**Kick-off: cold cathode vacuum gauge head**

Our pump-stand and beamline customers need a gauge head that reads high and ultra-high vacuum for years without a filament to burn out. We supply the controller and lead; the head is missing. We plan 500 a year and want material and labour below €400 each.

**Fits**
- Port: DN 40 CF to ISO 3669 (70 mm flange, copper gasket, six M6 bolts).
- Lead: our high-voltage triaxial push-pull plug, for a socket of 15 mm bore. The core carries up to 3.3 kV DC, limited to 0.7 mA. The inner screen is a guard near core voltage; the outer screen is earth.
- Neighbouring ports are close: nothing may stand outside the 70 mm flange circle. The head itself may stand 130 mm above the port face at most. With the lead off, there is 180 mm of free height.

**Must do**
- Read from 1e-10 to 1e-3 mbar.
- Start unaided within ten minutes at 1e-8 mbar.
- Survive repeated bakes at 200 °C, lead off.
- Survive 6 bar of inert gas when a system is vented carelessly, below 50 °C.
- Keep the socket's shell bonded to the port below 0.2 ohm, also after bakes. This is a safety point.

**Service**
- Like any gauge of this kind, the head needs a magnet. Technicians must take it off before a bake and refit it with the system under vacuum, using one spanner, in under a minute each way. It must return to the same place, or the calibration moves.
- Process deposits make these gauges read low. Customers must be able to strip, clean and reseal the measuring space with ordinary hand tools.

Processes and suppliers are open. Please come back with a layout, the weak points and a list of what has to be tested.

**Design reasoning**

**Keeping a discharge alive at 1e-10 mbar**

The bottom of the range decides the cell. A plain Penning cell is simpler, but its discharge becomes unsteady or goes out in ultra-high vacuum. I choose an inverted magnetron: a thin anode rod on the axis of an earthed tube, with the magnetic field along the axis. Electrons circle the rod long enough to keep ionising.

The cell is 24 mm in diameter and 17 mm long. A longer one would give more current at low pressure, but doubling it adds 17 mm to a 115 mm head and breaks the 130 mm limit. Half as long again would fit, but needs a third magnet ring, which the cost aim argues against.

The field comes from two stock ferrite rings, 60 x 32 x 10 mm, with their rims ground. Samarium-cobalt would be smaller and much dearer. The next common ferrite rings, 70 and 72 mm, leave no room for a cover inside the 70 mm circle. Plates of ferritic stainless 430 close both ends of the stack. The lower plate lies 25 to 31 mm above the flange face, and inside the tube, at the same height, I put a 6 mm disc of the same steel. It carries the flux inward to a 5 mm eye round the anode. Four 5 mm holes let the gas through. I expect about 0.1 T in the cell, to be measured. The tube must be non-magnetic, so it is 304L.

For starting, a thin six-pointed star sits on the anode in the tube's 7 mm throat. Its points lie on a 5.6 mm circle, 0.7 mm from the earthed wall, and the field at those sharp edges starts the discharge.

**A ceramic that comes out again**

A 200 °C bake and 1e-10 mbar rule out rubber. The usual answer is a feedthrough brazed into the tube for good. It has fewer joints, but leaves a fixed rod in the middle of the bore that has to be polished. I seal a loose alumina feedthrough with a bought silver ring on a spring core.

Alumina breaks if it is tightened by feel, so metal sets the squeeze. Four M4 screws pull a pressure piece down until it meets the tube's end. Its 1.4 mm spigot, a 0.5 mm washer and the 7 mm ceramic then leave 1.1 mm for the 1.6 mm seal. Seat depth and spigot are held to ±0.02 each, ceramic and washer to ±0.01 each, so the gland holds ±0.06. I estimate 6.5 kN on the seal: 6500 / 4 / 8.78 mm² = 185 MPa per screw, against a proof stress of 450 MPa for A2-70. That only squeezes the seal: the torque, still to be set, must add enough to hold the stop shut through a bake.

The steel disc sits between a step in the bore and a circlip, so it too comes out, through the flange.

For the venting case I take 9 bar, half as much again as asked. The thinnest wall is where the circlip's groove (26.2 mm) lies inside the magnet lock's groove (28.2 mm): 1.0 mm. Hoop stress there is 0.9 x 13.1 / 1.0 = 12 MPa, against a proof stress of about 170 MPa for 304L. The gas lifts the ceramic with only about 80 N.

**Magnet off, magnet on**

A split magnet could come off sideways, but the halves would need hinges and might close a little differently each time. I keep the rings whole and slide the unit off over the top. Everything above the tube's shoulder must then pass a 29 mm bore, so collar, plastic body and cover washer are all 28.5 mm. The unit is 32 mm tall and the lock's screw hangs almost 6 mm below it, so to clear a 115 mm head its top must reach 153 mm.

A step in the lower plate sits on a shoulder 28 mm above the flange face; that fixes the height. A radial grub screw would hold the unit, but it would mark the neck and push the magnet sideways. I use a strap clamp instead: a 2.5 mm clip slides into the neck's groove and bridges from a heel on the plate to the groove's upper flank. With the heel at 25.5 mm radius, the screw at 21.5 and the neck at about 14.5, some 4/11 of the screw's force draws the plate onto its shoulder. Half a turn of a 7 mm spanner frees the clip, and two small springs push it back 1.5 mm, further than its 0.85 mm engagement.

If the unit could sit at any angle, a field slightly off centre could move by twice its error from one refit to the next. So a flat milled on the neck, opposite the clip, takes a flat in the lower plate's bore. The plate must still pass the tube's 28.9 mm end, so its flat stands only 0.35 mm proud. With the play it holds the angle within 3° either way, which cuts that shift to a tenth of the error. Wrongly turned, the unit stays 3 mm high and the clip can't enter its groove.

The jacket round the stack is aluminium. A magnetic steel one would join both poles and short the magnet.

**3.3 kV up the middle, earth round the outside**

The socket is bought whole. Screwing it into a plastic body would be cheap, but the plastic creeps in a bake, the thread loosens and the earth bond depends on something else. So the socket screws into a steel bush, and two screws clamp the bush through steel spacers to the pressure piece. The bond is metal from shell to flange.

The PEEK body is left unclamped. Up to 250 °C it grows about 1.9 %, steel 0.4 %. Its 21 mm height therefore gains 0.32 mm on the metal, and I leave 0.4 mm under the cover washer. A tube in its middle overlaps the ceramic's nose by 10.1 mm and the socket's inner insulator by 10.9 mm. The nose itself gives about 14 mm of surface path in air. A slit beryllium copper sleeve on the socket's pin grips the anode and slides off with the socket.

**Making and building 500**

At this volume dies don't pay: most round metal pieces are turned, thin flat ones laser-cut, and the ceramic is pressed, fired and ground. Flange and tube from one 70 mm bar would save a weld, but would start from 1.9 kg of steel for a 0.42 kg result; two bars need about 0.7 kg. The tube stands in an 8 mm deep socket and is welded from inside, which leaves no crevice open to the vacuum. Its mouth is widened to 27 mm so that the 24.9 mm disc passes the weld bead.

Order: braze the anode into the ceramic and push on the star; weld tube to flange, with the neck's flat between two bolt holes, so that the lock's screw opposite also stands clear of the bolts. Lay in centring ring and seal, then ceramic, washer and pressure piece, and tighten to the stop. Fit disc and circlip from the flange end and leak-test. Add body, spacers, bush, cover washer and socket. Stack the magnet unit, roll its jacket shut, fit the lock and slide it on.

**Where it stands**

- Port: met, DN 40 CF sizes. Lead: socket chosen for the plug; series, rating and rear contact must be confirmed with its supplier.
- Outline: met, 70 mm at the flange and 63.5 mm at the magnet. Height: met, 115 mm. Free height: met, 153 mm of 180.
- Range and starting time: to be tested, new and after long running.
- Bake at 200 °C: gaps sized for 250 °C, magnet off; leak rate and the contact's grip after repeated bakes to be tested.
- 6 bar: met by calculation, 12 MPa at the thinnest wall even at 9 bar; the weld to be proof-tested.
- Bond below 0.2 ohm: to be tested, before and after bakes.
- Magnet: one spanner is met; the minute is to be timed. The same place: height and centre return within the 0.1 mm of play and the angle within 3° either way; whether that holds the calibration isn't shown, and the effect of that play on the reading is to be tested. The lock's screw always faces one way, so spanner access between neighbouring ports has to be checked. The flange's six bolts let the head be turned in steps of 60° to suit.
- Cleaning: met for tools, with a service kit; whether a customer's reseal is leak-tight is to be tested. Hexagon keys, spanners and circlip pliers open and close the head, but each strip needs a new seal, thrust washer and star, and the star needs a small setting tool. The kit therefore holds the seal, the washer and a spare ceramic with anode and star already fitted, which makes each strip dearer.
- Cost: not costed. Ferrite, two bars and laser-cut flats serve it.

Three weak spots stay open. The ceramic has no guard ring, so leakage over a dirty or damp nose reads as pressure; it must be kept clean, and its leakage is still to be measured. If that shows at 1e-10 mbar, the ceramic needs a guard ring. In the socket, the path from guard tube to shell is only about 7 mm, which needs a voltage test; should it flash over, the supplier must end the guard tube further inside the insulator, as the body's tube leaves only about 1 mm to lengthen the insulator itself. The contact's 1.9 mm lip must be gauged, because one only 0.1 mm smaller would raise the stress in the jaws by about 60 %.

design.py (build123d, millimetres) builds the pieces and their assembly, and ends with product, the parts list, where each made piece names the folder of its shop programs. Its other words: bodies: what moves as one, the first standing still; joins: how the copies of a body hold; joints: a tree, each at 0 in the pose drawn; after: joints that move first; holds_by: the pair that keeps a setting, or hand, or load; flexible: thin and springy; stops: copies that meet at the end of a range; springs: their two ends; order: each copy with the way it comes from, and how far; show: about six seconds of the product at work; stands: false if it is held, hung or bolted down; mounted: what a wall, door or bench holds; comes_out: pulls right out; part_of: the larger machine; yearly: how many are made in a year; spec: the ratings, loads, sizes and flows of such a product; aside: pushed off its place meanwhile.

FILE: design.py
"""Cold cathode gauge head (inverted magnetron): DN 40 CF flange, metal seal, triaxial socket."""
import math

from build123d import *


HEIGHT = 115
PLAY = 0.1  # sliding fits, off the shaft
EDGE = 0.3  # edge break
M4, M4_PITCH, M4_CORE, M4_CLEAR, M4_POCKET = 4, 0.7, 3.3, 4.5, 7.4
LOCK_WASHER_D, LOCK_WASHER_T = 7, 1.2  # DIN 7980

# Flange: DN 40 CF (ISO 3669), for a copper gasket and six M6 bolts
FLANGE_D, FLANGE_T = 70, 13
BOLTS, BOLT_D, BOLT_CIRCLE = 6, 6.7, 58.7
RECESS_D, RECESS_FLOOR = 48.3, 1.2
KNIFE_D, KNIFE_TIP, KNIFE_OUT, KNIFE_IN = 41.9, 0.65, 20, 70  # flanks in degrees from the face
KNIFE_ROOT = KNIFE_TIP + (RECESS_D - KNIFE_D) / 2 * math.tan(math.radians(KNIFE_OUT))
KNIFE_FOOT_D = KNIFE_D - 2 * (RECESS_FLOOR - KNIFE_TIP) / math.tan(math.radians(KNIFE_IN))
KNIFE_ROOT_R = 0.5  # below the gasket's edge
VEE_W, VEE_DEPTH = 1.2, 0.5
WELD_Z = 5  # floor of the chamber's socket
MOUTH_D, MOUTH_TOP, MOUTH_TAPER = 27, 17, 3  # wider at the weld, so that the pole insert passes the bead

# Chamber: the cathode, with heights from the flange face
NECK_D, END_D, CHAMBER_TOP, END_CHAMFER = 30, 29, 63, 0.8
BORE_D, CELL_D, CELL_Z, CELL_TOP, THROAT_D = 25, 24, 31, 48, 7
CIRCLIP_GROOVE_D, CIRCLIP_GROOVE_W, CIRCLIP_T = 26.2, 1.3, 1.2  # DIN 472
LOCK_GROOVE_D, LOCK_GROOVE_W, SHOULDER_Z = 28.2, 3.2, 28
SEAT_D, SEAT_Z, NEST_DEPTH = 13, 53, 1
SEAL_SCREWS, SEAL_SCREW_CIRCLE, SEAL_SCREW_L = 4, 19.5, 12
SEAL_TAP_DEPTH, SEAL_DRILL_DEPTH = 8.5, 10.5

# Vacuum side
INSERT_T, INSERT_EYE, GAS_HOLES, GAS_HOLE_D, GAS_CIRCLE = 6, 5, 4, 5, 16
INSERT_Z = CELL_Z - INSERT_T
# The seal's gland holds +-0.06: seat depth and spigot +-0.02 each, ceramic and thrust washer +-0.01 each
SEAL_D, SEAL_CORD, SEAL_SET = 9, 1.6, 1.1  # bore, free and squeezed section
RING_H = 1.9
CERAMIC_H, NOSE_D, NOSE_H, CUP_D, CUP_DEPTH = 7, 4.8, 11, 6, 2.5
CERAMIC_Z = SEAT_Z + SEAL_SET
ANODE_D, ANODE_Z, ANODE_L, ANODE_TIP_D, ANODE_TAPER, BRAZE_GAP = 2, 27, 52, 0.8, 1.2, 0.05
AID_D, AID_ROOT_D, AID_POINTS, AID_T, AID_Z = 5.6, 4, 6, 0.1, 48.5
AID_EYE, AID_SLIT_W, AID_SLIT_D = 1.8, 0.3, 3.8
THRUST_D, THRUST_T = 12.7, 0.5

# Pressure piece: stops on the chamber's end, so that its spigot sets the seal's squeeze
COLLAR_D, COLLAR_H = 28.5, 11
COLLAR_BORE, COLLAR_FLOOR = 9, 5.5
COLLAR_SPIGOT = CHAMBER_TOP - CERAMIC_Z - CERAMIC_H - THRUST_T

# Insulating body. Screws and socket clamp only metal: a threaded bush on two spacer sleeves, which also earths the socket
BODY_Z, BODY_H, COVER_T, COVER_R = CHAMBER_TOP + COLLAR_H, 21, 1.2, 0.6
BAKE_GAP, FLOOR_GAP = 0.4, 0.1  # under cover washer and bush, for the plastic's growth at 250 C
BODY_SPIGOT, BODY_EYE, BODY_BORE, BODY_FLOOR, BARRIER_D, BARRIER_TOP = 12, 5.5, 25.5, 4, 8.5, 12.5
BODY_SCREW_CIRCLE, BODY_SCREW_L, SPACER_D, SPACER_BORE, SPACER_HOLE = 16, 16, 6.5, 4.2, 6.8
SPACER_L = BODY_FLOOR + FLOOR_GAP
BUSH_Z, BUSH_H = BODY_Z + SPACER_L, BODY_H + BAKE_GAP - SPACER_L
BUSH_D, BUSH_FLOOR, BUSH_TAP_DEPTH = 25.2, 2.5, 11.5

# Socket: bought whole, for the triaxial push-pull plug (LEMO S series, size 3) of the controller's lead.
# Heights from the underside of its collar; the supplier's insulators and contacts are drawn without their catches
SOCKET_Z = BUSH_Z + BUSH_H + COVER_T
SHELL_D, SHELL_H, SHELL_BORE, SHELL_COVE = 17.5, HEIGHT - SOCKET_Z, 15, 0.8
RIM_D, RIM_H, RIM_FLATS, RIM_CONE = 22, 2.8, 20, 1.2
THREAD_D, THREAD_PITCH, THREAD_L, LAND_L, RELIEF_D, RELIEF_W = 18, 1, 9, 1, 16.4, 2
SHELL_FLOOR, LATCH_D, LATCH_Z, LATCH_W = 1, 16, 9, 2
OUTER_D, INNER_D, INNER_BORE, INNER_END, SHROUD_TOP = 12, 5.2, 3.7, -21, 13
GUARD_D, GUARD_CUP_BORE, GUARD_END, GUARD_TOP = 8, 7, -4, 8
PIN_D, PIN_TOP, STUB_D, STUB_TOP, STUB_L = 2, 6, 2.2, -7, 4

# Contact sleeve: from the stub of the socket's pin to the anode
SLEEVE_D, SLEEVE_L, STUB_HOLE_L, STUB_GRIP = 3.6, 16, 4.5, 0.02
JAW_D, JAW_BORE, JAW_L, JAW_SLIT, JAW_LIP_D, JAW_LIP_L, JAW_LEAD_IN = 2.8, 2.1, 10, 0.4, 1.9, 1, 0.25

# Magnet unit
MAGNET_D, MAGNET_BORE, MAGNET_T, MAGNETS = 60, 32, 10, 2
UNIT_Z, PLATE_D, PLATE_T, PLATE_EDGE = 25, 54, 6, 0.6
PLATE_RIM_T, PLATE_RIM_EDGE = 1, 0.75  # caught under the jacket's lips
KEY_X, KEY_W, KEY_DEPTH = 14.65, 10, 2  # flat in the lower plate's bore, opposite the clip; the neck's flat lies PLAY further in
MAGNET_SEAT_D, MAGNET_SEAT_DEPTH = MAGNET_D + 2 * PLAY, 2  # centres a ring on each plate
UPPER_BORE, LEAD_IN_ANGLE = END_D + 2 * PLAY, 20  # the lower plate alone locates the unit
LEAD_IN_L = (MAGNET_BORE - UPPER_BORE) / 2 / math.tan(math.radians(LEAD_IN_ANGLE))
MAGNET_Z = UNIT_Z + PLATE_T
MAGNET_TOP = MAGNET_Z + MAGNETS * MAGNET_T
JACKET_D, JACKET_MOUTH, JACKET_R = 63.5, 56.5, 2
JACKET_WALL = 0.8
JACKET_BORE = JACKET_D - 2 * JACKET_WALL
JACKET_H = MAGNETS * MAGNET_T + 2 * (PLATE_RIM_T + JACKET_WALL)

# Magnet lock: x runs outward through the screw, y across, z up from the clip's underside
CLIP_W, CLIP_T, CLIP_OUT, CLIP_CORNER, LOCK_R, LOCK_ANGLE = 12, 2.5, 27, 0.8, 21.5, -83
CLIP_TRAVEL, LOCK_SCREW_L, WASHER_T = 1.5, 8, 0.8
CHANNEL_W, CHANNEL_DEPTH, HEEL_X, HEEL_H, HEEL_R = CLIP_W + 2 * PLAY, 0.8, 25.5, 0.25, 1
GUIDE_D, GUIDE_L, GUIDE_X, GUIDE_Y = 2, 6, 23.2, 4
SPRING_D, SPRING_WIRE, SPRING_COILS, SPRING_FREE, SPRING_FITTED = 2, 0.25, 14, 9, 6
SPRING_X = GUIDE_X - GUIDE_D / 2 - SPRING_FITTED
TRACK_R, TRACK_DEPTH = SPRING_D / 2 + PLAY, CHANNEL_DEPTH + GUIDE_L - CLIP_T + EDGE  # for pin and spring
TRACK_FROM = SPRING_X + math.sqrt(TRACK_R ** 2 - (SPRING_D / 2) ** 2)
TRACK_TO = GUIDE_X + GUIDE_D / 2 + CLIP_TRAVEL - TRACK_R
LOCK_FLANK_Z = UNIT_Z + CHANNEL_DEPTH
SPRING_Z = (CLIP_T + GUIDE_L) / 2

UP = (Align.CENTER, Align.CENTER, Align.MIN)
BOLT_PLACES = PolarLocations(BOLT_CIRCLE / 2, BOLTS).locations
GAS_PLACES = PolarLocations(GAS_CIRCLE / 2, GAS_HOLES).locations
SEAL_SCREW_PLACES = PolarLocations(SEAL_SCREW_CIRCLE / 2, SEAL_SCREWS, 45).locations
BODY_SCREW_PLACES = PolarLocations(BODY_SCREW_CIRCLE / 2, 2).locations
LOCK = Pos(0, 0, LOCK_FLANK_Z - CLIP_T) * Rot(0, 0, LOCK_ANGLE)
GUIDE_SIDES = (-GUIDE_Y, GUIDE_Y)


def half_section(*corners):
    """The sketch of a turned piece, from its corners: (diameter, z) or (diameter, z, chamfer)."""
    with BuildSketch(Plane.XZ) as sketch:
        Polygon(*[(d / 2, z) for d, z, *_ in corners], align=None)
        for d, z, size in (corner for corner in corners if len(corner) == 3):
            chamfer(sketch.vertices().sort_by_distance((d / 2, z))[0], size)
    return sketch.sketch


def at_height(z, places):
    return [Pos(0, 0, z) * place for place in places]


def make_flange():
    with BuildPart() as flange:
        revolve(half_section(
            (MOUTH_D, RECESS_FLOOR, EDGE), (KNIFE_FOOT_D, RECESS_FLOOR), (KNIFE_D, KNIFE_TIP), (RECESS_D, KNIFE_ROOT),
            (RECESS_D, 0), (FLANGE_D, 0, EDGE), (FLANGE_D, (FLANGE_T - VEE_W) / 2),
            (FLANGE_D - 2 * VEE_DEPTH, FLANGE_T / 2), (FLANGE_D, (FLANGE_T + VEE_W) / 2), (FLANGE_D, FLANGE_T, EDGE),
            (NECK_D, FLANGE_T), (NECK_D, WELD_Z), (MOUTH_D, WELD_Z)), Axis.Z)
        fillet(flange.edges().filter_by_position(Axis.Z, KNIFE_ROOT - 0.01, KNIFE_ROOT + 0.01), KNIFE_ROOT_R)
        with Locations(at_height(FLANGE_T, BOLT_PLACES)):
            CounterSinkHole(BOLT_D / 2, BOLT_D / 2 + EDGE / 2, counter_sink_angle=90)
    return flange.part


def make_chamber():
    """The lower pole plate sits on the shoulder, and a flat below it sets the plate's angle; the seal's seat lies in the closed end."""
    neck, end = NECK_D - PLAY, END_D - PLAY
    lock_z, circlip_z = LOCK_FLANK_Z - LOCK_GROOVE_W, INSERT_Z - CIRCLIP_GROOVE_W
    with BuildPart() as chamber:
        revolve(half_section(
            (MOUTH_D, WELD_Z), (neck, WELD_Z, EDGE), (neck, lock_z, EDGE), (LOCK_GROOVE_D, lock_z),
            (LOCK_GROOVE_D, LOCK_FLANK_Z), (neck, LOCK_FLANK_Z, EDGE), (neck, SHOULDER_Z, EDGE / 3),
            (end, SHOULDER_Z), (end, CHAMBER_TOP, END_CHAMFER),
            (SEAT_D, CHAMBER_TOP, EDGE), (SEAT_D, SEAT_Z), (SEAL_D, SEAT_Z), (SEAL_D, SEAT_Z - NEST_DEPTH),
            (THROAT_D, SEAT_Z - NEST_DEPTH), (THROAT_D, CELL_TOP), (CELL_D, CELL_TOP), (CELL_D, CELL_Z), (BORE_D, CELL_Z),
            (BORE_D, INSERT_Z), (CIRCLIP_GROOVE_D, INSERT_Z), (CIRCLIP_GROOVE_D, circlip_z), (BORE_D, circlip_z),
            (BORE_D, MOUTH_TOP + MOUTH_TAPER), (MOUTH_D, MOUTH_TOP)), Axis.Z)
        with BuildSketch(Plane.XY.offset(SHOULDER_Z)):
            with PolarLocations(KEY_X - PLAY, 1, LOCK_ANGLE + 180):
                Rectangle(KEY_DEPTH, KEY_W, align=(Align.MIN, Align.CENTER))
        extrude(amount=LOCK_FLANK_Z - SHOULDER_Z, mode=Mode.SUBTRACT)
        with Locations(at_height(CHAMBER_TOP, SEAL_SCREW_PLACES)):  # blind, on the air side
            Hole(M4_CORE / 2, SEAL_DRILL_DEPTH)
            Hole(M4 / 2, SEAL_TAP_DEPTH)
    return chamber.part


def make_pole_insert():
    with BuildPart() as insert:
        Cylinder((BORE_D - PLAY) / 2, INSERT_T, align=UP)
        Hole(INSERT_EYE / 2)
        chamfer(insert.edges().filter_by(GeomType.CIRCLE), EDGE)
        with Locations(GAS_PLACES):
            Hole(GAS_HOLE_D / 2)
    return insert.part


def make_centring_ring():
    with BuildPart() as ring:
        revolve(half_section((THROAT_D, 0), (SEAL_D - PLAY, 0, EDGE), (SEAL_D - PLAY, RING_H, EDGE / 3),
                             (THROAT_D, RING_H)), Axis.Z)
    return ring.part


def make_feedthrough(stock=0):
    """The glazed nose gives 14 of creepage in air; the cup lengthens that in vacuum. `stock` is left for grinding."""
    outside, bore, low, high = SEAT_D - PLAY + 2 * stock, ANODE_D + BRAZE_GAP - stock, -stock, CERAMIC_H + stock
    with BuildPart() as ceramic:
        revolve(half_section(
            (bore, CUP_DEPTH), (CUP_D, CUP_DEPTH, EDGE), (CUP_D, low, EDGE + stock), (outside, low, EDGE + 2 * stock),
            (outside, high, EDGE + 2 * stock), (NOSE_D, high, EDGE), (NOSE_D, CERAMIC_H + NOSE_H, EDGE),
            (bore, CERAMIC_H + NOSE_H)), Axis.Z)
    return ceramic.part


def make_anode():
    with BuildPart() as anode:
        revolve(half_section((0, 0), (ANODE_TIP_D, 0), (ANODE_D, ANODE_TAPER), (ANODE_D, ANODE_L - ANODE_TAPER),
                             (ANODE_TIP_D, ANODE_L), (0, ANODE_L)), Axis.Z)
    return anode.part


def make_ignition_aid():
    """A star whose points start the discharge; its three tongues, drawn flat, cone on the anode like a push-on washer."""
    points = PolarLocations(AID_D / 2, AID_POINTS)
    roots = PolarLocations(AID_ROOT_D / 2, AID_POINTS, 180 / AID_POINTS)
    with BuildPart() as aid:
        with BuildSketch():
            Polygon(*[place.position for pair in zip(points, roots) for place in pair], align=None)
            Circle(AID_EYE / 2, mode=Mode.SUBTRACT)
            with PolarLocations(AID_SLIT_D / 4, AID_POINTS // 2):
                SlotOverall(AID_SLIT_D / 2, AID_SLIT_W, mode=Mode.SUBTRACT)
        extrude(amount=AID_T)
    return aid.part


def make_thrust_washer():
    with BuildPart() as washer:
        Cylinder(THRUST_D / 2, THRUST_T, align=UP)
        Hole(COLLAR_BORE / 2)
    return washer.part


def make_pressure_piece():
    with BuildPart() as collar:
        revolve(half_section(
            (COLLAR_BORE, -COLLAR_SPIGOT, EDGE / 3), (SEAT_D - PLAY, -COLLAR_SPIGOT, EDGE / 3), (SEAT_D - PLAY, 0),
            (COLLAR_D, 0, END_CHAMFER), (COLLAR_D, COLLAR_H, EDGE / 2), (COLLAR_BORE, COLLAR_H, EDGE)), Axis.Z)
        with Locations(at_height(COLLAR_H, SEAL_SCREW_PLACES)):
            CounterBoreHole(M4_CLEAR / 2, M4_POCKET / 2, COLLAR_H - COLLAR_FLOOR)
        with Locations(BODY_SCREW_PLACES):
            Hole(M4 / 2)
    return collar.part


def make_insulating_body():
    """Spigot and barrier form one tube round the live stem; it overlaps the ceramic's nose and the socket's insulator."""
    spigot = COLLAR_BORE - 2 * PLAY
    with BuildPart() as body:
        revolve(half_section(
            (BODY_EYE, -BODY_SPIGOT), (spigot, -BODY_SPIGOT, EDGE), (spigot, 0), (COLLAR_D, 0, EDGE / 2),
            (COLLAR_D, BODY_H, EDGE / 2), (BODY_BORE, BODY_H), (BODY_BORE, BODY_FLOOR), (BARRIER_D, BODY_FLOOR),
            (BARRIER_D, BARRIER_TOP), (BODY_EYE, BARRIER_TOP)), Axis.Z)
        with Locations(BODY_SCREW_PLACES):
            Hole(SPACER_HOLE / 2)
    return body.part


def make_spacer_sleeve():
    """Carries a screw's clamp load and the earth bond through the body's floor."""
    with BuildPart() as spacer:
        Cylinder(SPACER_D / 2, SPACER_L, align=UP)
        Hole(SPACER_BORE / 2)
    return spacer.part


def make_threaded_bush():
    """Takes the socket. The screws' heads go down two flutes in its thread; the wall stays closed behind them."""
    core, tap_z = THREAD_D - THREAD_PITCH, BUSH_H - BUSH_TAP_DEPTH
    with BuildPart() as bush:
        revolve(half_section(
            (COLLAR_BORE, 0), (BUSH_D, 0, EDGE), (BUSH_D, BUSH_H, EDGE / 2), (THREAD_D, BUSH_H, EDGE / 2), (THREAD_D, tap_z),
            (core, tap_z), (core, BUSH_FLOOR), (COLLAR_BORE, BUSH_FLOOR)), Axis.Z)
        with Locations(at_height(BUSH_H, BODY_SCREW_PLACES)):
            CounterBoreHole(SPACER_BORE / 2, M4_POCKET / 2, BUSH_H - BUSH_FLOOR)
    return bush.part


def make_cover_washer():
    with BuildPart() as washer:
        revolve(half_section((THREAD_D + 2 * PLAY, 0), (COLLAR_D, 0), (COLLAR_D, COVER_T),
                             (THREAD_D + 2 * PLAY, COVER_T, EDGE)), Axis.Z)
        fillet(washer.faces().sort_by(Axis.Z)[-1].outer_wire().edges(), COVER_R)
    return washer.part


def make_socket_shell():
    relief_z = -LAND_L - RELIEF_W
    with BuildPart() as shell:
        revolve(half_section(
            (OUTER_D, -THREAD_L, EDGE), (THREAD_D, -THREAD_L, 0.7 * THREAD_PITCH), (THREAD_D, relief_z), (RELIEF_D, relief_z),
            (RELIEF_D, -LAND_L), (THREAD_D, -LAND_L), (THREAD_D, 0), (RIM_D, 0), (RIM_D, RIM_H - RIM_CONE),
            (RIM_FLATS - EDGE, RIM_H), (SHELL_D, RIM_H), (SHELL_D, SHELL_H, EDGE), (SHELL_BORE, SHELL_H, EDGE),
            (SHELL_BORE, LATCH_Z + LATCH_W), (LATCH_D, LATCH_Z + LATCH_W), (LATCH_D, LATCH_Z), (SHELL_BORE, LATCH_Z),
            (SHELL_BORE, SHELL_FLOOR), (OUTER_D, SHELL_FLOOR, EDGE)), Axis.Z)
        fillet(shell.edges().filter_by(GeomType.CIRCLE).sort_by_distance((0, SHELL_D / 2, RIM_H))[0], SHELL_COVE)
        Box(2 * RIM_D, RIM_FLATS, 4 * SHELL_H, mode=Mode.INTERSECT)  # spanner flats
    return shell.part


def make_outer_insulator():
    with BuildPart() as insulator:
        revolve(half_section((GUARD_D, -THREAD_L), (OUTER_D, -THREAD_L), (OUTER_D, SHROUD_TOP, EDGE),
                             (GUARD_D, SHROUD_TOP, EDGE)), Axis.Z)
    return insulator.part


def make_guard_tube():
    """Takes the inner screen, which leads the leakage of cable and socket past the meter."""
    with BuildPart() as guard:
        revolve(half_section((INNER_D, GUARD_END), (GUARD_D, GUARD_END), (GUARD_D, GUARD_TOP), (GUARD_CUP_BORE, GUARD_TOP, EDGE),
                             (GUARD_CUP_BORE, SHELL_FLOOR), (INNER_D, SHELL_FLOOR)), Axis.Z)
    return guard.part


def make_inner_insulator():
    """Shrouds the pin at both ends."""
    with BuildPart() as insulator:
        revolve(half_section(
            (INNER_BORE, INNER_END), (INNER_D, INNER_END, EDGE), (INNER_D, SHROUD_TOP, EDGE), (INNER_BORE, SHROUD_TOP, EDGE),
            (INNER_BORE, SHELL_FLOOR), (PIN_D, SHELL_FLOOR), (PIN_D, STUB_TOP), (INNER_BORE, STUB_TOP)), Axis.Z)
    return insulator.part


def make_centre_pin():
    with BuildPart() as pin:
        revolve(half_section((0, STUB_TOP - STUB_L), (STUB_D, STUB_TOP - STUB_L, EDGE), (STUB_D, STUB_TOP), (PIN_D, STUB_TOP),
                             (PIN_D, PIN_TOP, EDGE), (0, PIN_TOP)), Axis.Z)
    return pin.part


def make_contact_sleeve():
    """Two long jaws clear the anode and grip it only by the lip at their tips: each rides on the slit's edges, with 4 to 8 N."""
    seat, seat_z = STUB_D - STUB_GRIP, SLEEVE_L - STUB_HOLE_L
    with BuildPart() as sleeve:
        revolve(half_section(
            (JAW_LIP_D, 0, JAW_LEAD_IN), (JAW_D, 0), (JAW_D, seat_z - 1), (SLEEVE_D, seat_z), (SLEEVE_D, SLEEVE_L),
            (seat, SLEEVE_L, EDGE / 2), (seat, seat_z), (JAW_BORE, seat_z), (JAW_BORE, JAW_LIP_L),
            (JAW_LIP_D, JAW_LIP_L)), Axis.Z)
        Box(2 * SLEEVE_D, JAW_SLIT, JAW_L, align=UP, mode=Mode.SUBTRACT)
    return sleeve.part


def pole_plate(*bore):
    """Lies with the magnet's seat on z = 0; `bore` gives the corners of the bore from the outer face inward."""
    rim = JACKET_BORE - PLAY
    return half_section((MAGNET_SEAT_D, 0), (MAGNET_SEAT_D, -MAGNET_SEAT_DEPTH), (rim, -MAGNET_SEAT_DEPTH, EDGE),
                        (rim, PLATE_RIM_T, PLATE_RIM_EDGE), (PLATE_D, PLATE_RIM_T), (PLATE_D, PLATE_T, PLATE_EDGE), *bore)


def make_upper_pole_plate():
    """A cone from the magnets' bore leads it over the head."""
    with BuildPart() as plate:
        revolve(pole_plate((UPPER_BORE, PLATE_T, EDGE), (UPPER_BORE, LEAD_IN_L), (MAGNET_BORE, 0)), Axis.Z)
    return plate.part


def make_lower_pole_plate():
    """The step in its bore sits on the neck's shoulder. The clip runs in a channel and bears on its floor only at the heel."""
    step_z = MAGNET_Z - SHOULDER_Z
    with BuildPart() as plate:
        revolve(pole_plate((NECK_D, PLATE_T, EDGE), (NECK_D, step_z), (END_D, step_z, EDGE / 3), (END_D, 0, EDGE)), Axis.Z)
        with BuildSketch(Plane.XY.offset(PLATE_T)):  # the flat that sets the angle
            with Locations((-KEY_X, 0)):
                Rectangle(KEY_DEPTH, KEY_W, align=(Align.MAX, Align.CENTER))
        extrude(amount=step_z - PLATE_T)
        with BuildSketch(Plane.XY.offset(PLATE_T)):
            Rectangle(PLATE_D, CHANNEL_W, align=(Align.MIN, Align.CENTER))
        extrude(amount=-CHANNEL_DEPTH, mode=Mode.SUBTRACT)
        with BuildSketch(Plane.XY.offset(PLATE_T)):
            RectangleRounded(HEEL_X, CHANNEL_W, HEEL_R, align=(Align.MIN, Align.CENTER))
        extrude(amount=-CHANNEL_DEPTH - HEEL_H, mode=Mode.SUBTRACT)
        with BuildSketch(Plane.XY.offset(PLATE_T)):
            with Locations([((TRACK_FROM + TRACK_TO) / 2, y) for y in GUIDE_SIDES]):
                SlotCenterToCenter(TRACK_TO - TRACK_FROM, 2 * TRACK_R)
        extrude(amount=-TRACK_DEPTH, mode=Mode.SUBTRACT)
        with Locations((LOCK_R, 0)):
            Hole(M4 / 2)
    return plate.part


def make_jacket():
    """A thin tube; both ends are rolled over the plates' rims after fitting."""
    with BuildPart() as jacket:
        with BuildSketch(Plane.XZ):
            RectangleRounded(JACKET_D, JACKET_H, JACKET_R)
            offset(amount=-JACKET_WALL, mode=Mode.SUBTRACT)
            split(bisect_by=Plane.YZ.offset(JACKET_MOUTH / 2))
        revolve(axis=Axis.Z)
    return jacket.part


def make_clip():
    """A strap clamp: pushed into the neck's groove, it bridges from the plate's heel to the groove's upper flank,
    so the lock screw draws the plate onto the shoulder. Two springs throw it back when the screw is loosened."""
    with BuildPart() as clip:
        with BuildSketch() as flat:
            Rectangle(CLIP_OUT, CLIP_W, align=(Align.MIN, Align.CENTER))
            Circle(LOCK_GROOVE_D / 2, mode=Mode.SUBTRACT)
            fillet(flat.vertices(), CLIP_CORNER)
            with Locations((LOCK_R - CLIP_TRAVEL / 2, 0)):
                SlotCenterToCenter(CLIP_TRAVEL, M4_CLEAR, mode=Mode.SUBTRACT)
        extrude(amount=CLIP_T)
        with Locations([(GUIDE_X, y) for y in GUIDE_SIDES]):
            Hole(GUIDE_D / 2)
    return clip.part


def make_clip_spring():
    """Lies in a track of the lower plate, between the track's inner end and a guide pin."""
    with BuildPart() as spring:
        Cylinder(SPRING_D / 2, SPRING_FITTED, align=UP)
        Hole(SPRING_D / 2 - SPRING_WIRE)
    return spring.part


def make_guide_pin():
    """ISO 8752, as pressed in."""
    with BuildPart() as pin:
        Cylinder(GUIDE_D / 2, GUIDE_L, align=UP)
        chamfer(pin.edges().filter_by(GeomType.CIRCLE), 0.2)
        Hole(GUIDE_D / 2 - 0.4)
        Box(0.25, GUIDE_D, GUIDE_L, align=(Align.CENTER, Align.MIN, Align.MIN), mode=Mode.SUBTRACT)
    return pin.part


def make_ring_magnet():
    with BuildPart() as magnet:
        Cylinder(MAGNET_D / 2, MAGNET_T, align=UP)
        Hole(MAGNET_BORE / 2)
        chamfer(magnet.edges().filter_by(GeomType.CIRCLE), 0.8)
    return magnet.part


def make_metal_seal():
    """Silver jacket on a spring core, drawn as squeezed."""
    with BuildPart() as seal:
        with Locations((0, 0, SEAL_SET / 2)):
            Torus((SEAL_D + SEAL_CORD) / 2, SEAL_CORD / 2)
            Cylinder(SEAT_D, SEAL_SET, mode=Mode.INTERSECT)
    return seal.part


def make_circlip():
    """DIN 472 25 x 1.2, sprung into its groove."""
    with BuildPart() as circlip:
        with BuildSketch():
            Circle(CIRCLIP_GROOVE_D / 2)
            with Locations((0, -0.5)):
                Circle(10.9, mode=Mode.SUBTRACT)
            Rectangle(8, CIRCLIP_GROOVE_D, align=(Align.CENTER, Align.MAX), mode=Mode.SUBTRACT)
            with Locations((-4.8, -9.7), (4.8, -9.7)):  # lugs for the pliers
                Circle(2.2)
                Circle(1, mode=Mode.SUBTRACT)
        extrude(amount=CIRCLIP_T)
    return circlip.part


def make_socket_screw(length):
    """ISO 4762 M4."""
    with BuildPart() as screw:
        revolve(half_section((0, -length), (M4, -length, 0.4), (M4, 0), (7, 0), (7, 4, 0.4), (0, 4)), Axis.Z)
        with BuildSketch(Plane.XY.offset(4)):
            RegularPolygon(1.5, 6, major_radius=False)
        extrude(amount=-2.2, mode=Mode.SUBTRACT)
    return screw.part


def make_lock_screw():
    """ISO 4017 M4."""
    with BuildPart() as screw:
        revolve(half_section((0, -LOCK_SCREW_L), (M4, -LOCK_SCREW_L, 0.4), (M4, 0), (8.2, 0), (8.2, 2.4), (6.8, 2.8), (0, 2.8)), Axis.Z)
        with BuildSketch():
            RegularPolygon(3.5, 6, major_radius=False)
        extrude(amount=LOCK_SCREW_L, both=True, mode=Mode.INTERSECT)
    return screw.part


def make_lock_washer():
    """DIN 7980 M4, pressed flat."""
    with BuildPart() as washer:
        Cylinder(LOCK_WASHER_D / 2, LOCK_WASHER_T, align=UP)
        Hole(LOCK_WASHER_D / 2 - LOCK_WASHER_T)
        with Locations(Location((LOCK_WASHER_D / 2, 0, LOCK_WASHER_T / 2), (30, 0, 0))):
            Box(LOCK_WASHER_D / 2, 0.25, 5, mode=Mode.SUBTRACT)
    return washer.part


def make_washer():
    """ISO 7089 M4."""
    with BuildPart() as washer:
        Cylinder(4.5, WASHER_T, align=UP)
        Hole(4.3 / 2)
    return washer.part


if __name__ == "__main__":
    seal_seats = at_height(CHAMBER_TOP + COLLAR_FLOOR, SEAL_SCREW_PLACES)
    body_seats = at_height(BUSH_Z + BUSH_FLOOR, BODY_SCREW_PLACES)
    assembly = Compound(children=[
        Location((0, 0, 0)) * make_flange(),  # Flange-1
        Location((0, 0, 0)) * make_chamber(),  # Chamber-1
        Location((0, 0, INSERT_Z)) * make_pole_insert(),  # Pole insert-1
        Location((0, 0, INSERT_Z - CIRCLIP_T)) * make_circlip(),  # Circlip-1
        Location((0, 0, SEAT_Z - NEST_DEPTH)) * make_centring_ring(),  # Centring ring-1
        Location((0, 0, SEAT_Z)) * make_metal_seal(),  # Metal seal-1
        Location((0, 0, CERAMIC_Z)) * make_feedthrough(),  # Feedthrough-1
        Location((0, 0, ANODE_Z)) * make_anode(),  # Anode-1
        Location((0, 0, AID_Z)) * make_ignition_aid(),  # Ignition aid-1
        Location((0, 0, CERAMIC_Z + CERAMIC_H)) * make_thrust_washer(),  # Thrust washer-1
        Location((0, 0, CHAMBER_TOP)) * make_pressure_piece(),  # Pressure piece-1
        *[seat * make_lock_washer() for seat in seal_seats + body_seats],  # Lock washer
        *[seat * make_socket_screw(SEAL_SCREW_L) for seat in at_height(LOCK_WASHER_T, seal_seats)],  # Seal screw
        *[seat * make_socket_screw(BODY_SCREW_L) for seat in at_height(LOCK_WASHER_T, body_seats)],  # Body screw
        Location((0, 0, BODY_Z)) * make_insulating_body(),  # Insulating body-1
        *[seat * make_spacer_sleeve() for seat in at_height(BODY_Z, BODY_SCREW_PLACES)],  # Spacer sleeve
        Location((0, 0, BUSH_Z)) * make_threaded_bush(),  # Threaded bush-1
        Location((0, 0, BUSH_Z + BUSH_H)) * make_cover_washer(),  # Cover washer-1
        Location((0, 0, SOCKET_Z)) * make_socket_shell(),  # Socket shell-1
        Location((0, 0, SOCKET_Z)) * make_outer_insulator(),  # Outer insulator-1
        Location((0, 0, SOCKET_Z)) * make_guard_tube(),  # Guard tube-1
        Location((0, 0, SOCKET_Z)) * make_inner_insulator(),  # Inner insulator-1
        Location((0, 0, SOCKET_Z)) * make_centre_pin(),  # Centre pin-1
        Location((0, 0, SOCKET_Z + STUB_TOP - SLEEVE_L)) * make_contact_sleeve(),  # Contact sleeve-1
        Location((0, 0, MAGNET_Z), (180, 0, -LOCK_ANGLE)) * make_lower_pole_plate(),  # Lower pole plate-1
        *[Location((0, 0, MAGNET_Z + i * MAGNET_T)) * make_ring_magnet() for i in range(MAGNETS)],  # Ring magnet
        Location((0, 0, MAGNET_TOP)) * make_upper_pole_plate(),  # Upper pole plate-1
        Location((0, 0, (MAGNET_Z + MAGNET_TOP) / 2)) * make_jacket(),  # Jacket-1
        LOCK * make_clip(),  # Clip-1
        *[LOCK * Location((GUIDE_X, y, 0)) * make_guide_pin() for y in GUIDE_SIDES],  # Guide pin
        *[LOCK * Location((SPRING_X, y, SPRING_Z), (0, 90, 0)) * make_clip_spring() for y in GUIDE_SIDES],  # Clip spring
        LOCK * Location((LOCK_R, 0, -WASHER_T)) * make_washer(),  # Washer-1
        LOCK * Location((LOCK_R, 0, -WASHER_T), (180, 0, 0)) * make_lock_screw(),  # Lock screw-1
    ])

OUTWARD = Vector(1, 0, 0).rotate(Axis.Z, LOCK_ANGLE)
LOCK_AT = LOCK_R * OUTWARD + Vector(0, 0, UNIT_Z)
DRAWN_BACK = CLIP_TRAVEL * OUTWARD
LIFT = HEIGHT - FLANGE_T
ON_CLIP = ["Clip-1", "Guide pin-1", "Guide pin-2"]
IN_VACUUM = ["Chamber-1", "Flange-1", "Pole insert-1", "Circlip-1", "Centring ring-1", "Metal seal-1", "Feedthrough-1",
             "Anode-1", "Ignition aid-1"]


def above(*copies, travel=40):
    return {"put": list(copies), "from": [0, 0, 1], "travel": travel}


def below(*copies, travel=40):
    return {"put": list(copies), "from": [0, 0, -1], "travel": travel}


def made(folder, material, finish, **more):
    return {"folder": folder, "material": material, "finish": finish, **more}


def socket_part(material, finish, grams, **more):
    name = "high-voltage triaxial push-pull socket, LEMO S series size 3, protruding shell M18 x 1, 3.3 kV DC, PEEK for 250 C"
    return {"bought": name, "material": material, "finish": finish, "grams": grams, **more}


def socket_thread(male, start, end):
    return [{"male": male, "d": THREAD_D, "pitch": THREAD_PITCH, "from": [0, 0, start], "to": [0, 0, end]}]


product = {
    "name": "Cold cathode gauge head, DN 40 CF, triaxial",
    "yearly": 500,
    "pieces": {
        "Flange": made("flange", "stainless steel 304L", "polished stainless steel"),
        "Chamber": made("chamber", "stainless steel 304L", "polished stainless steel"),
        "Pole insert": made("pole_insert", "stainless steel 430", "stainless steel"),
        "Centring ring": made("centring_ring", "stainless steel 304L", "stainless steel"),
        "Feedthrough": made("feedthrough", "ceramic Al2O3", "white ceramic"),
        "Anode": made("anode", "molybdenum", "molybdenum"),
        "Ignition aid": made("ignition_aid", "stainless spring steel 301", "stainless steel", flexible=True),
        "Thrust washer": made("thrust_washer", "stainless steel 304", "stainless steel"),
        "Pressure piece": made("pressure_piece", "stainless steel 304L", "stainless steel"),
        "Insulating body": made("insulating_body", "PEEK", "#b2b2b0 plastic"),
        "Spacer sleeve": made("spacer_sleeve", "stainless steel 303", "stainless steel"),
        "Threaded bush": made("threaded_bush", "stainless steel 303", "stainless steel",
                              threads=socket_thread(False, BUSH_H, BUSH_H - BUSH_TAP_DEPTH)),
        "Cover washer": made("cover_washer", "stainless steel 304", "stainless steel"),
        "Contact sleeve": made("contact_sleeve", "beryllium copper", "gold", flexible=True),  # only the jaws flex
        "Lower pole plate": made("lower_pole_plate", "stainless steel 430", "stainless steel"),
        "Upper pole plate": made("upper_pole_plate", "stainless steel 430", "stainless steel"),
        "Jacket": made("jacket", "aluminium 5052-H32", "matt aluminium", set=True),
        "Clip": made("clip", "stainless spring steel 301", "stainless steel"),
        "Clip spring": made("clip_spring", "stainless steel 304", "stainless steel"),
        "Socket shell": socket_part("brass C360", "satin chrome", 23, threads=socket_thread(True, -THREAD_L, -LAND_L - RELIEF_W)),
        "Outer insulator": socket_part("PEEK", "#b2b2b0 plastic", 1.8),
        "Guard tube": socket_part("brass C360", "gold", 1.9),
        "Inner insulator": socket_part("PEEK", "#b2b2b0 plastic", 0.5),
        "Centre pin": socket_part("brass C360", "gold", 0.5),
        "Ring magnet": {"bought": "ferrite ring magnet 60 x 32 x 10, magnetised along, rim ground to 0.1", "material": "hard ferrite",
                        "finish": "blackened grey ferrite", "grams": 99.1},
        "Metal seal": {"bought": "metal seal 9 x 1.6, silver jacket on a spring core", "material": "fine silver",
                       "finish": "silver", "grams": 0.4},  # its core is a nickel alloy spring
        "Circlip": {"bought": "bore circlip DIN 472 25 x 1.2, groove 26.2 x 1.3", "material": "stainless spring steel 301",
                    "finish": "stainless steel", "grams": 1.5, "flexible": True},
        "Guide pin": {"bought": f"slotted spring pin ISO 8752 {GUIDE_D} x {GUIDE_L}, heavy duty", "flexible": True,
                      "material": "stainless spring steel 301", "finish": "stainless steel", "grams": 0.09},
        "Lock washer": {"bought": "spring lock washer M4, DIN 7980, square section, 4.1 x 7 x 1.2",
                        "material": "stainless spring steel 301", "finish": "stainless steel", "grams": 0.2},
        # Screws are A2-70, fitted with anti-seize paste for the bakeout
        "Seal screw": {"bought": f"ISO4762 M4x{SEAL_SCREW_L}", "finish": "stainless steel"},
        "Body screw": {"bought": f"ISO4762 M4x{BODY_SCREW_L}", "finish": "stainless steel"},
        "Lock screw": {"bought": f"ISO4017 M4x{LOCK_SCREW_L}", "finish": "stainless steel"},
        "Washer": {"bought": "ISO7089 M4", "finish": "stainless steel"},
    },
    "bodies": {
        "head": ["Flange-1"],  # comes apart for cleaning only
        "magnet": ["Lower pole plate-1", "Ring magnet-1", "Ring magnet-2", "Upper pole plate-1", "Jacket-1",
                   "Clip spring-1", "Clip spring-2"],
        "clip": ON_CLIP,
        "screw": ["Lock screw-1", "Washer-1"],
    },
    "joins": [
        ["Chamber-1", "Flange-1", "weld"],  # TIG, from inside
        ["Anode-1", "Feedthrough-1", "braze"],
        ["Ignition aid-1", "Anode-1", "clamp"],
        ["Pole insert-1", "Circlip-1", "rests"],  # shut in under the bore's step in any position, free to turn
        ["Circlip-1", "Chamber-1", "snap"],
        ["Contact sleeve-1", "Anode-1", "clamp"],  # a sprung plug contact that slides off with the socket
        ["Contact sleeve-1", "Centre pin-1", "press"],
        ["Guide pin-1", "Clip-1", "press"],
        ["Guide pin-2", "Clip-1", "press"],
        ["Ring magnet-1", "Lower pole plate-1", "magnet"],
        ["Ring magnet-2", "Ring magnet-1", "magnet"],
        ["Ring magnet-2", "Upper pole plate-1", "magnet"],
        ["Jacket-1", "Lower pole plate-1", "stake"],  # rims rolled all round
        ["Jacket-1", "Upper pole plate-1", "stake"],
    ],
    "joints": [
        # The flats set the unit's angle; the clip holds it when seated, a hand when it is lifted
        {"name": "lift", "type": "slide", "on": "head", "moves": "magnet", "at": [0, 0, UNIT_Z], "axis": [0, 0, 1],
         "range": [0, LIFT], "comes_out": True,
         "after": {"loosen": 180, "unlatch": CLIP_TRAVEL}, "holds_by": ["Clip-1", "Chamber-1"]},
        {"name": "unlatch", "type": "slide", "on": "magnet", "moves": "clip", "at": LOCK_AT, "axis": OUTWARD,
         "range": [0, CLIP_TRAVEL], "after": {"loosen": 180}, "holds_by": ["Washer-1", "Clip-1"]},
        {"name": "loosen", "type": "screw", "on": "magnet", "moves": "screw", "at": LOCK_AT, "axis": [0, 0, -1],
         "pitch": M4_PITCH, "range": [0, 360 * (LOCK_SCREW_L - CLIP_T - WASHER_T) / M4_PITCH], "comes_out": True},
    ],
    "stops": [
        {"joint": "lift", "at": 0, "between": ["Lower pole plate-1", "Chamber-1"]},
        {"joint": "unlatch", "at": 0, "between": ["Clip-1", "Chamber-1"]},
        {"joint": "unlatch", "at": CLIP_TRAVEL, "between": ["Guide pin-1", "Lower pole plate-1"]},
        {"joint": "loosen", "at": 0, "between": ["Washer-1", "Clip-1"]},
    ],
    "order": [
        # A brazing fixture sets the anode's height, and a setting tool with a stop that of the ignition aid
        {"group": "anode", "steps": [{"put": ["Feedthrough-1"]}, above("Anode-1"), below("Ignition aid-1")]},
        # The socket's pin comes loose: it takes the sleeve, then clicks into the insulator from behind
        {"group": "socket", "steps": [{"put": ["Centre pin-1"]}, below("Contact sleeve-1"),
                                      above("Socket shell-1", "Outer insulator-1", "Guard tube-1", "Inner insulator-1")]},
        {"group": "head", "steps": [
            {"put": ["Flange-1"]},
            above("Chamber-1"),
            above("Centring ring-1"),
            above("Metal seal-1"),
            above("@anode"),
            above("Thrust washer-1"),
            above("Pressure piece-1"),
            above(*[f"Lock washer-{i + 1}" for i in range(SEAL_SCREWS)]),
            above(*[f"Seal screw-{i + 1}" for i in range(SEAL_SCREWS)]),
            below("Pole insert-1"),
            below("Circlip-1"),
            above("Insulating body-1"),
            above("Spacer sleeve-1", "Spacer sleeve-2"),
            above("Threaded bush-1"),
            above("Lock washer-5", "Lock washer-6"),
            above("Body screw-1", "Body screw-2"),
            above("Cover washer-1"),
            above("@socket")]},
        {"group": "clip", "steps": [{"put": ["Clip-1"]}, above("Guide pin-1", "Guide pin-2")]},
        {"put": ["Upper pole plate-1"]},
        below("Ring magnet-2"),
        below("Ring magnet-1"),
        below("Lower pole plate-1"),
        above("Jacket-1"),
        below("Clip spring-1", "Clip spring-2"),
        {"put": ["@clip"], "path": [DRAWN_BACK, [0, 0, -GUIDE_L]]},
        below("Washer-1"),
        below("Lock screw-1"),
        {**below("@head", travel=LIFT), "aside": {copy: DRAWN_BACK for copy in ON_CLIP}},
    ],
    "show": [
        {"move": {"loosen": 180}, "seconds": 0.8},
        {"move": {"unlatch": CLIP_TRAVEL}, "seconds": 0.5},
        {"move": {"lift": LIFT}, "seconds": 1.7},
        {"move": {"lift": 0}, "seconds": 1.7},
        {"move": {"unlatch": 0}, "seconds": 0.5},
        {"move": {"loosen": 0}, "seconds": 0.8},
    ],
    "springs": [{"copy": f"Clip spring-{i}", "from": ["magnet", (LOCK * Pos(SPRING_X, y, SPRING_Z)).position],
                 "to": ["clip", (LOCK * Pos(SPRING_X + SPRING_FITTED, y, SPRING_Z)).position]} for i, y in enumerate(GUIDE_SIDES, 1)],
    "stands": False,
    "mounted": ["Flange-1"],
    "part_of": "vacuum system",
    "spec": {
        "size": [FLANGE_D, FLANGE_D, HEIGHT], "grams": 850,
        "mates": [["Flange-1", "CF40 flange", [0, 0, 0], [0, 0, -1]],
                  ["Socket shell-1", "LEMO 3S triaxial socket", [0, 0, HEIGHT], [0, 0, 1]]],
        "vacuum": IN_VACUUM, "wetted": IN_VACUUM, "meets": ["air", "N2", "Ar"],
        "mbar": 1e-11, "bake_c": 250, "range_c": [5, 80], "bar": 9, "ip": 40,
        "volts": 3300, "watts": 2.3,  # DC, limited to 0.7 mA by the controller
        "flows": [{"of": "nitrogen", "bar": 9, "in": [0, 0, WELD_Z], "out": [GAS_CIRCLE / 2, 0, (CELL_Z + CELL_TOP) / 2], "bore": 4}],
        "loads": [{"in": "Chamber-1", "bar": 9}],
    },
}
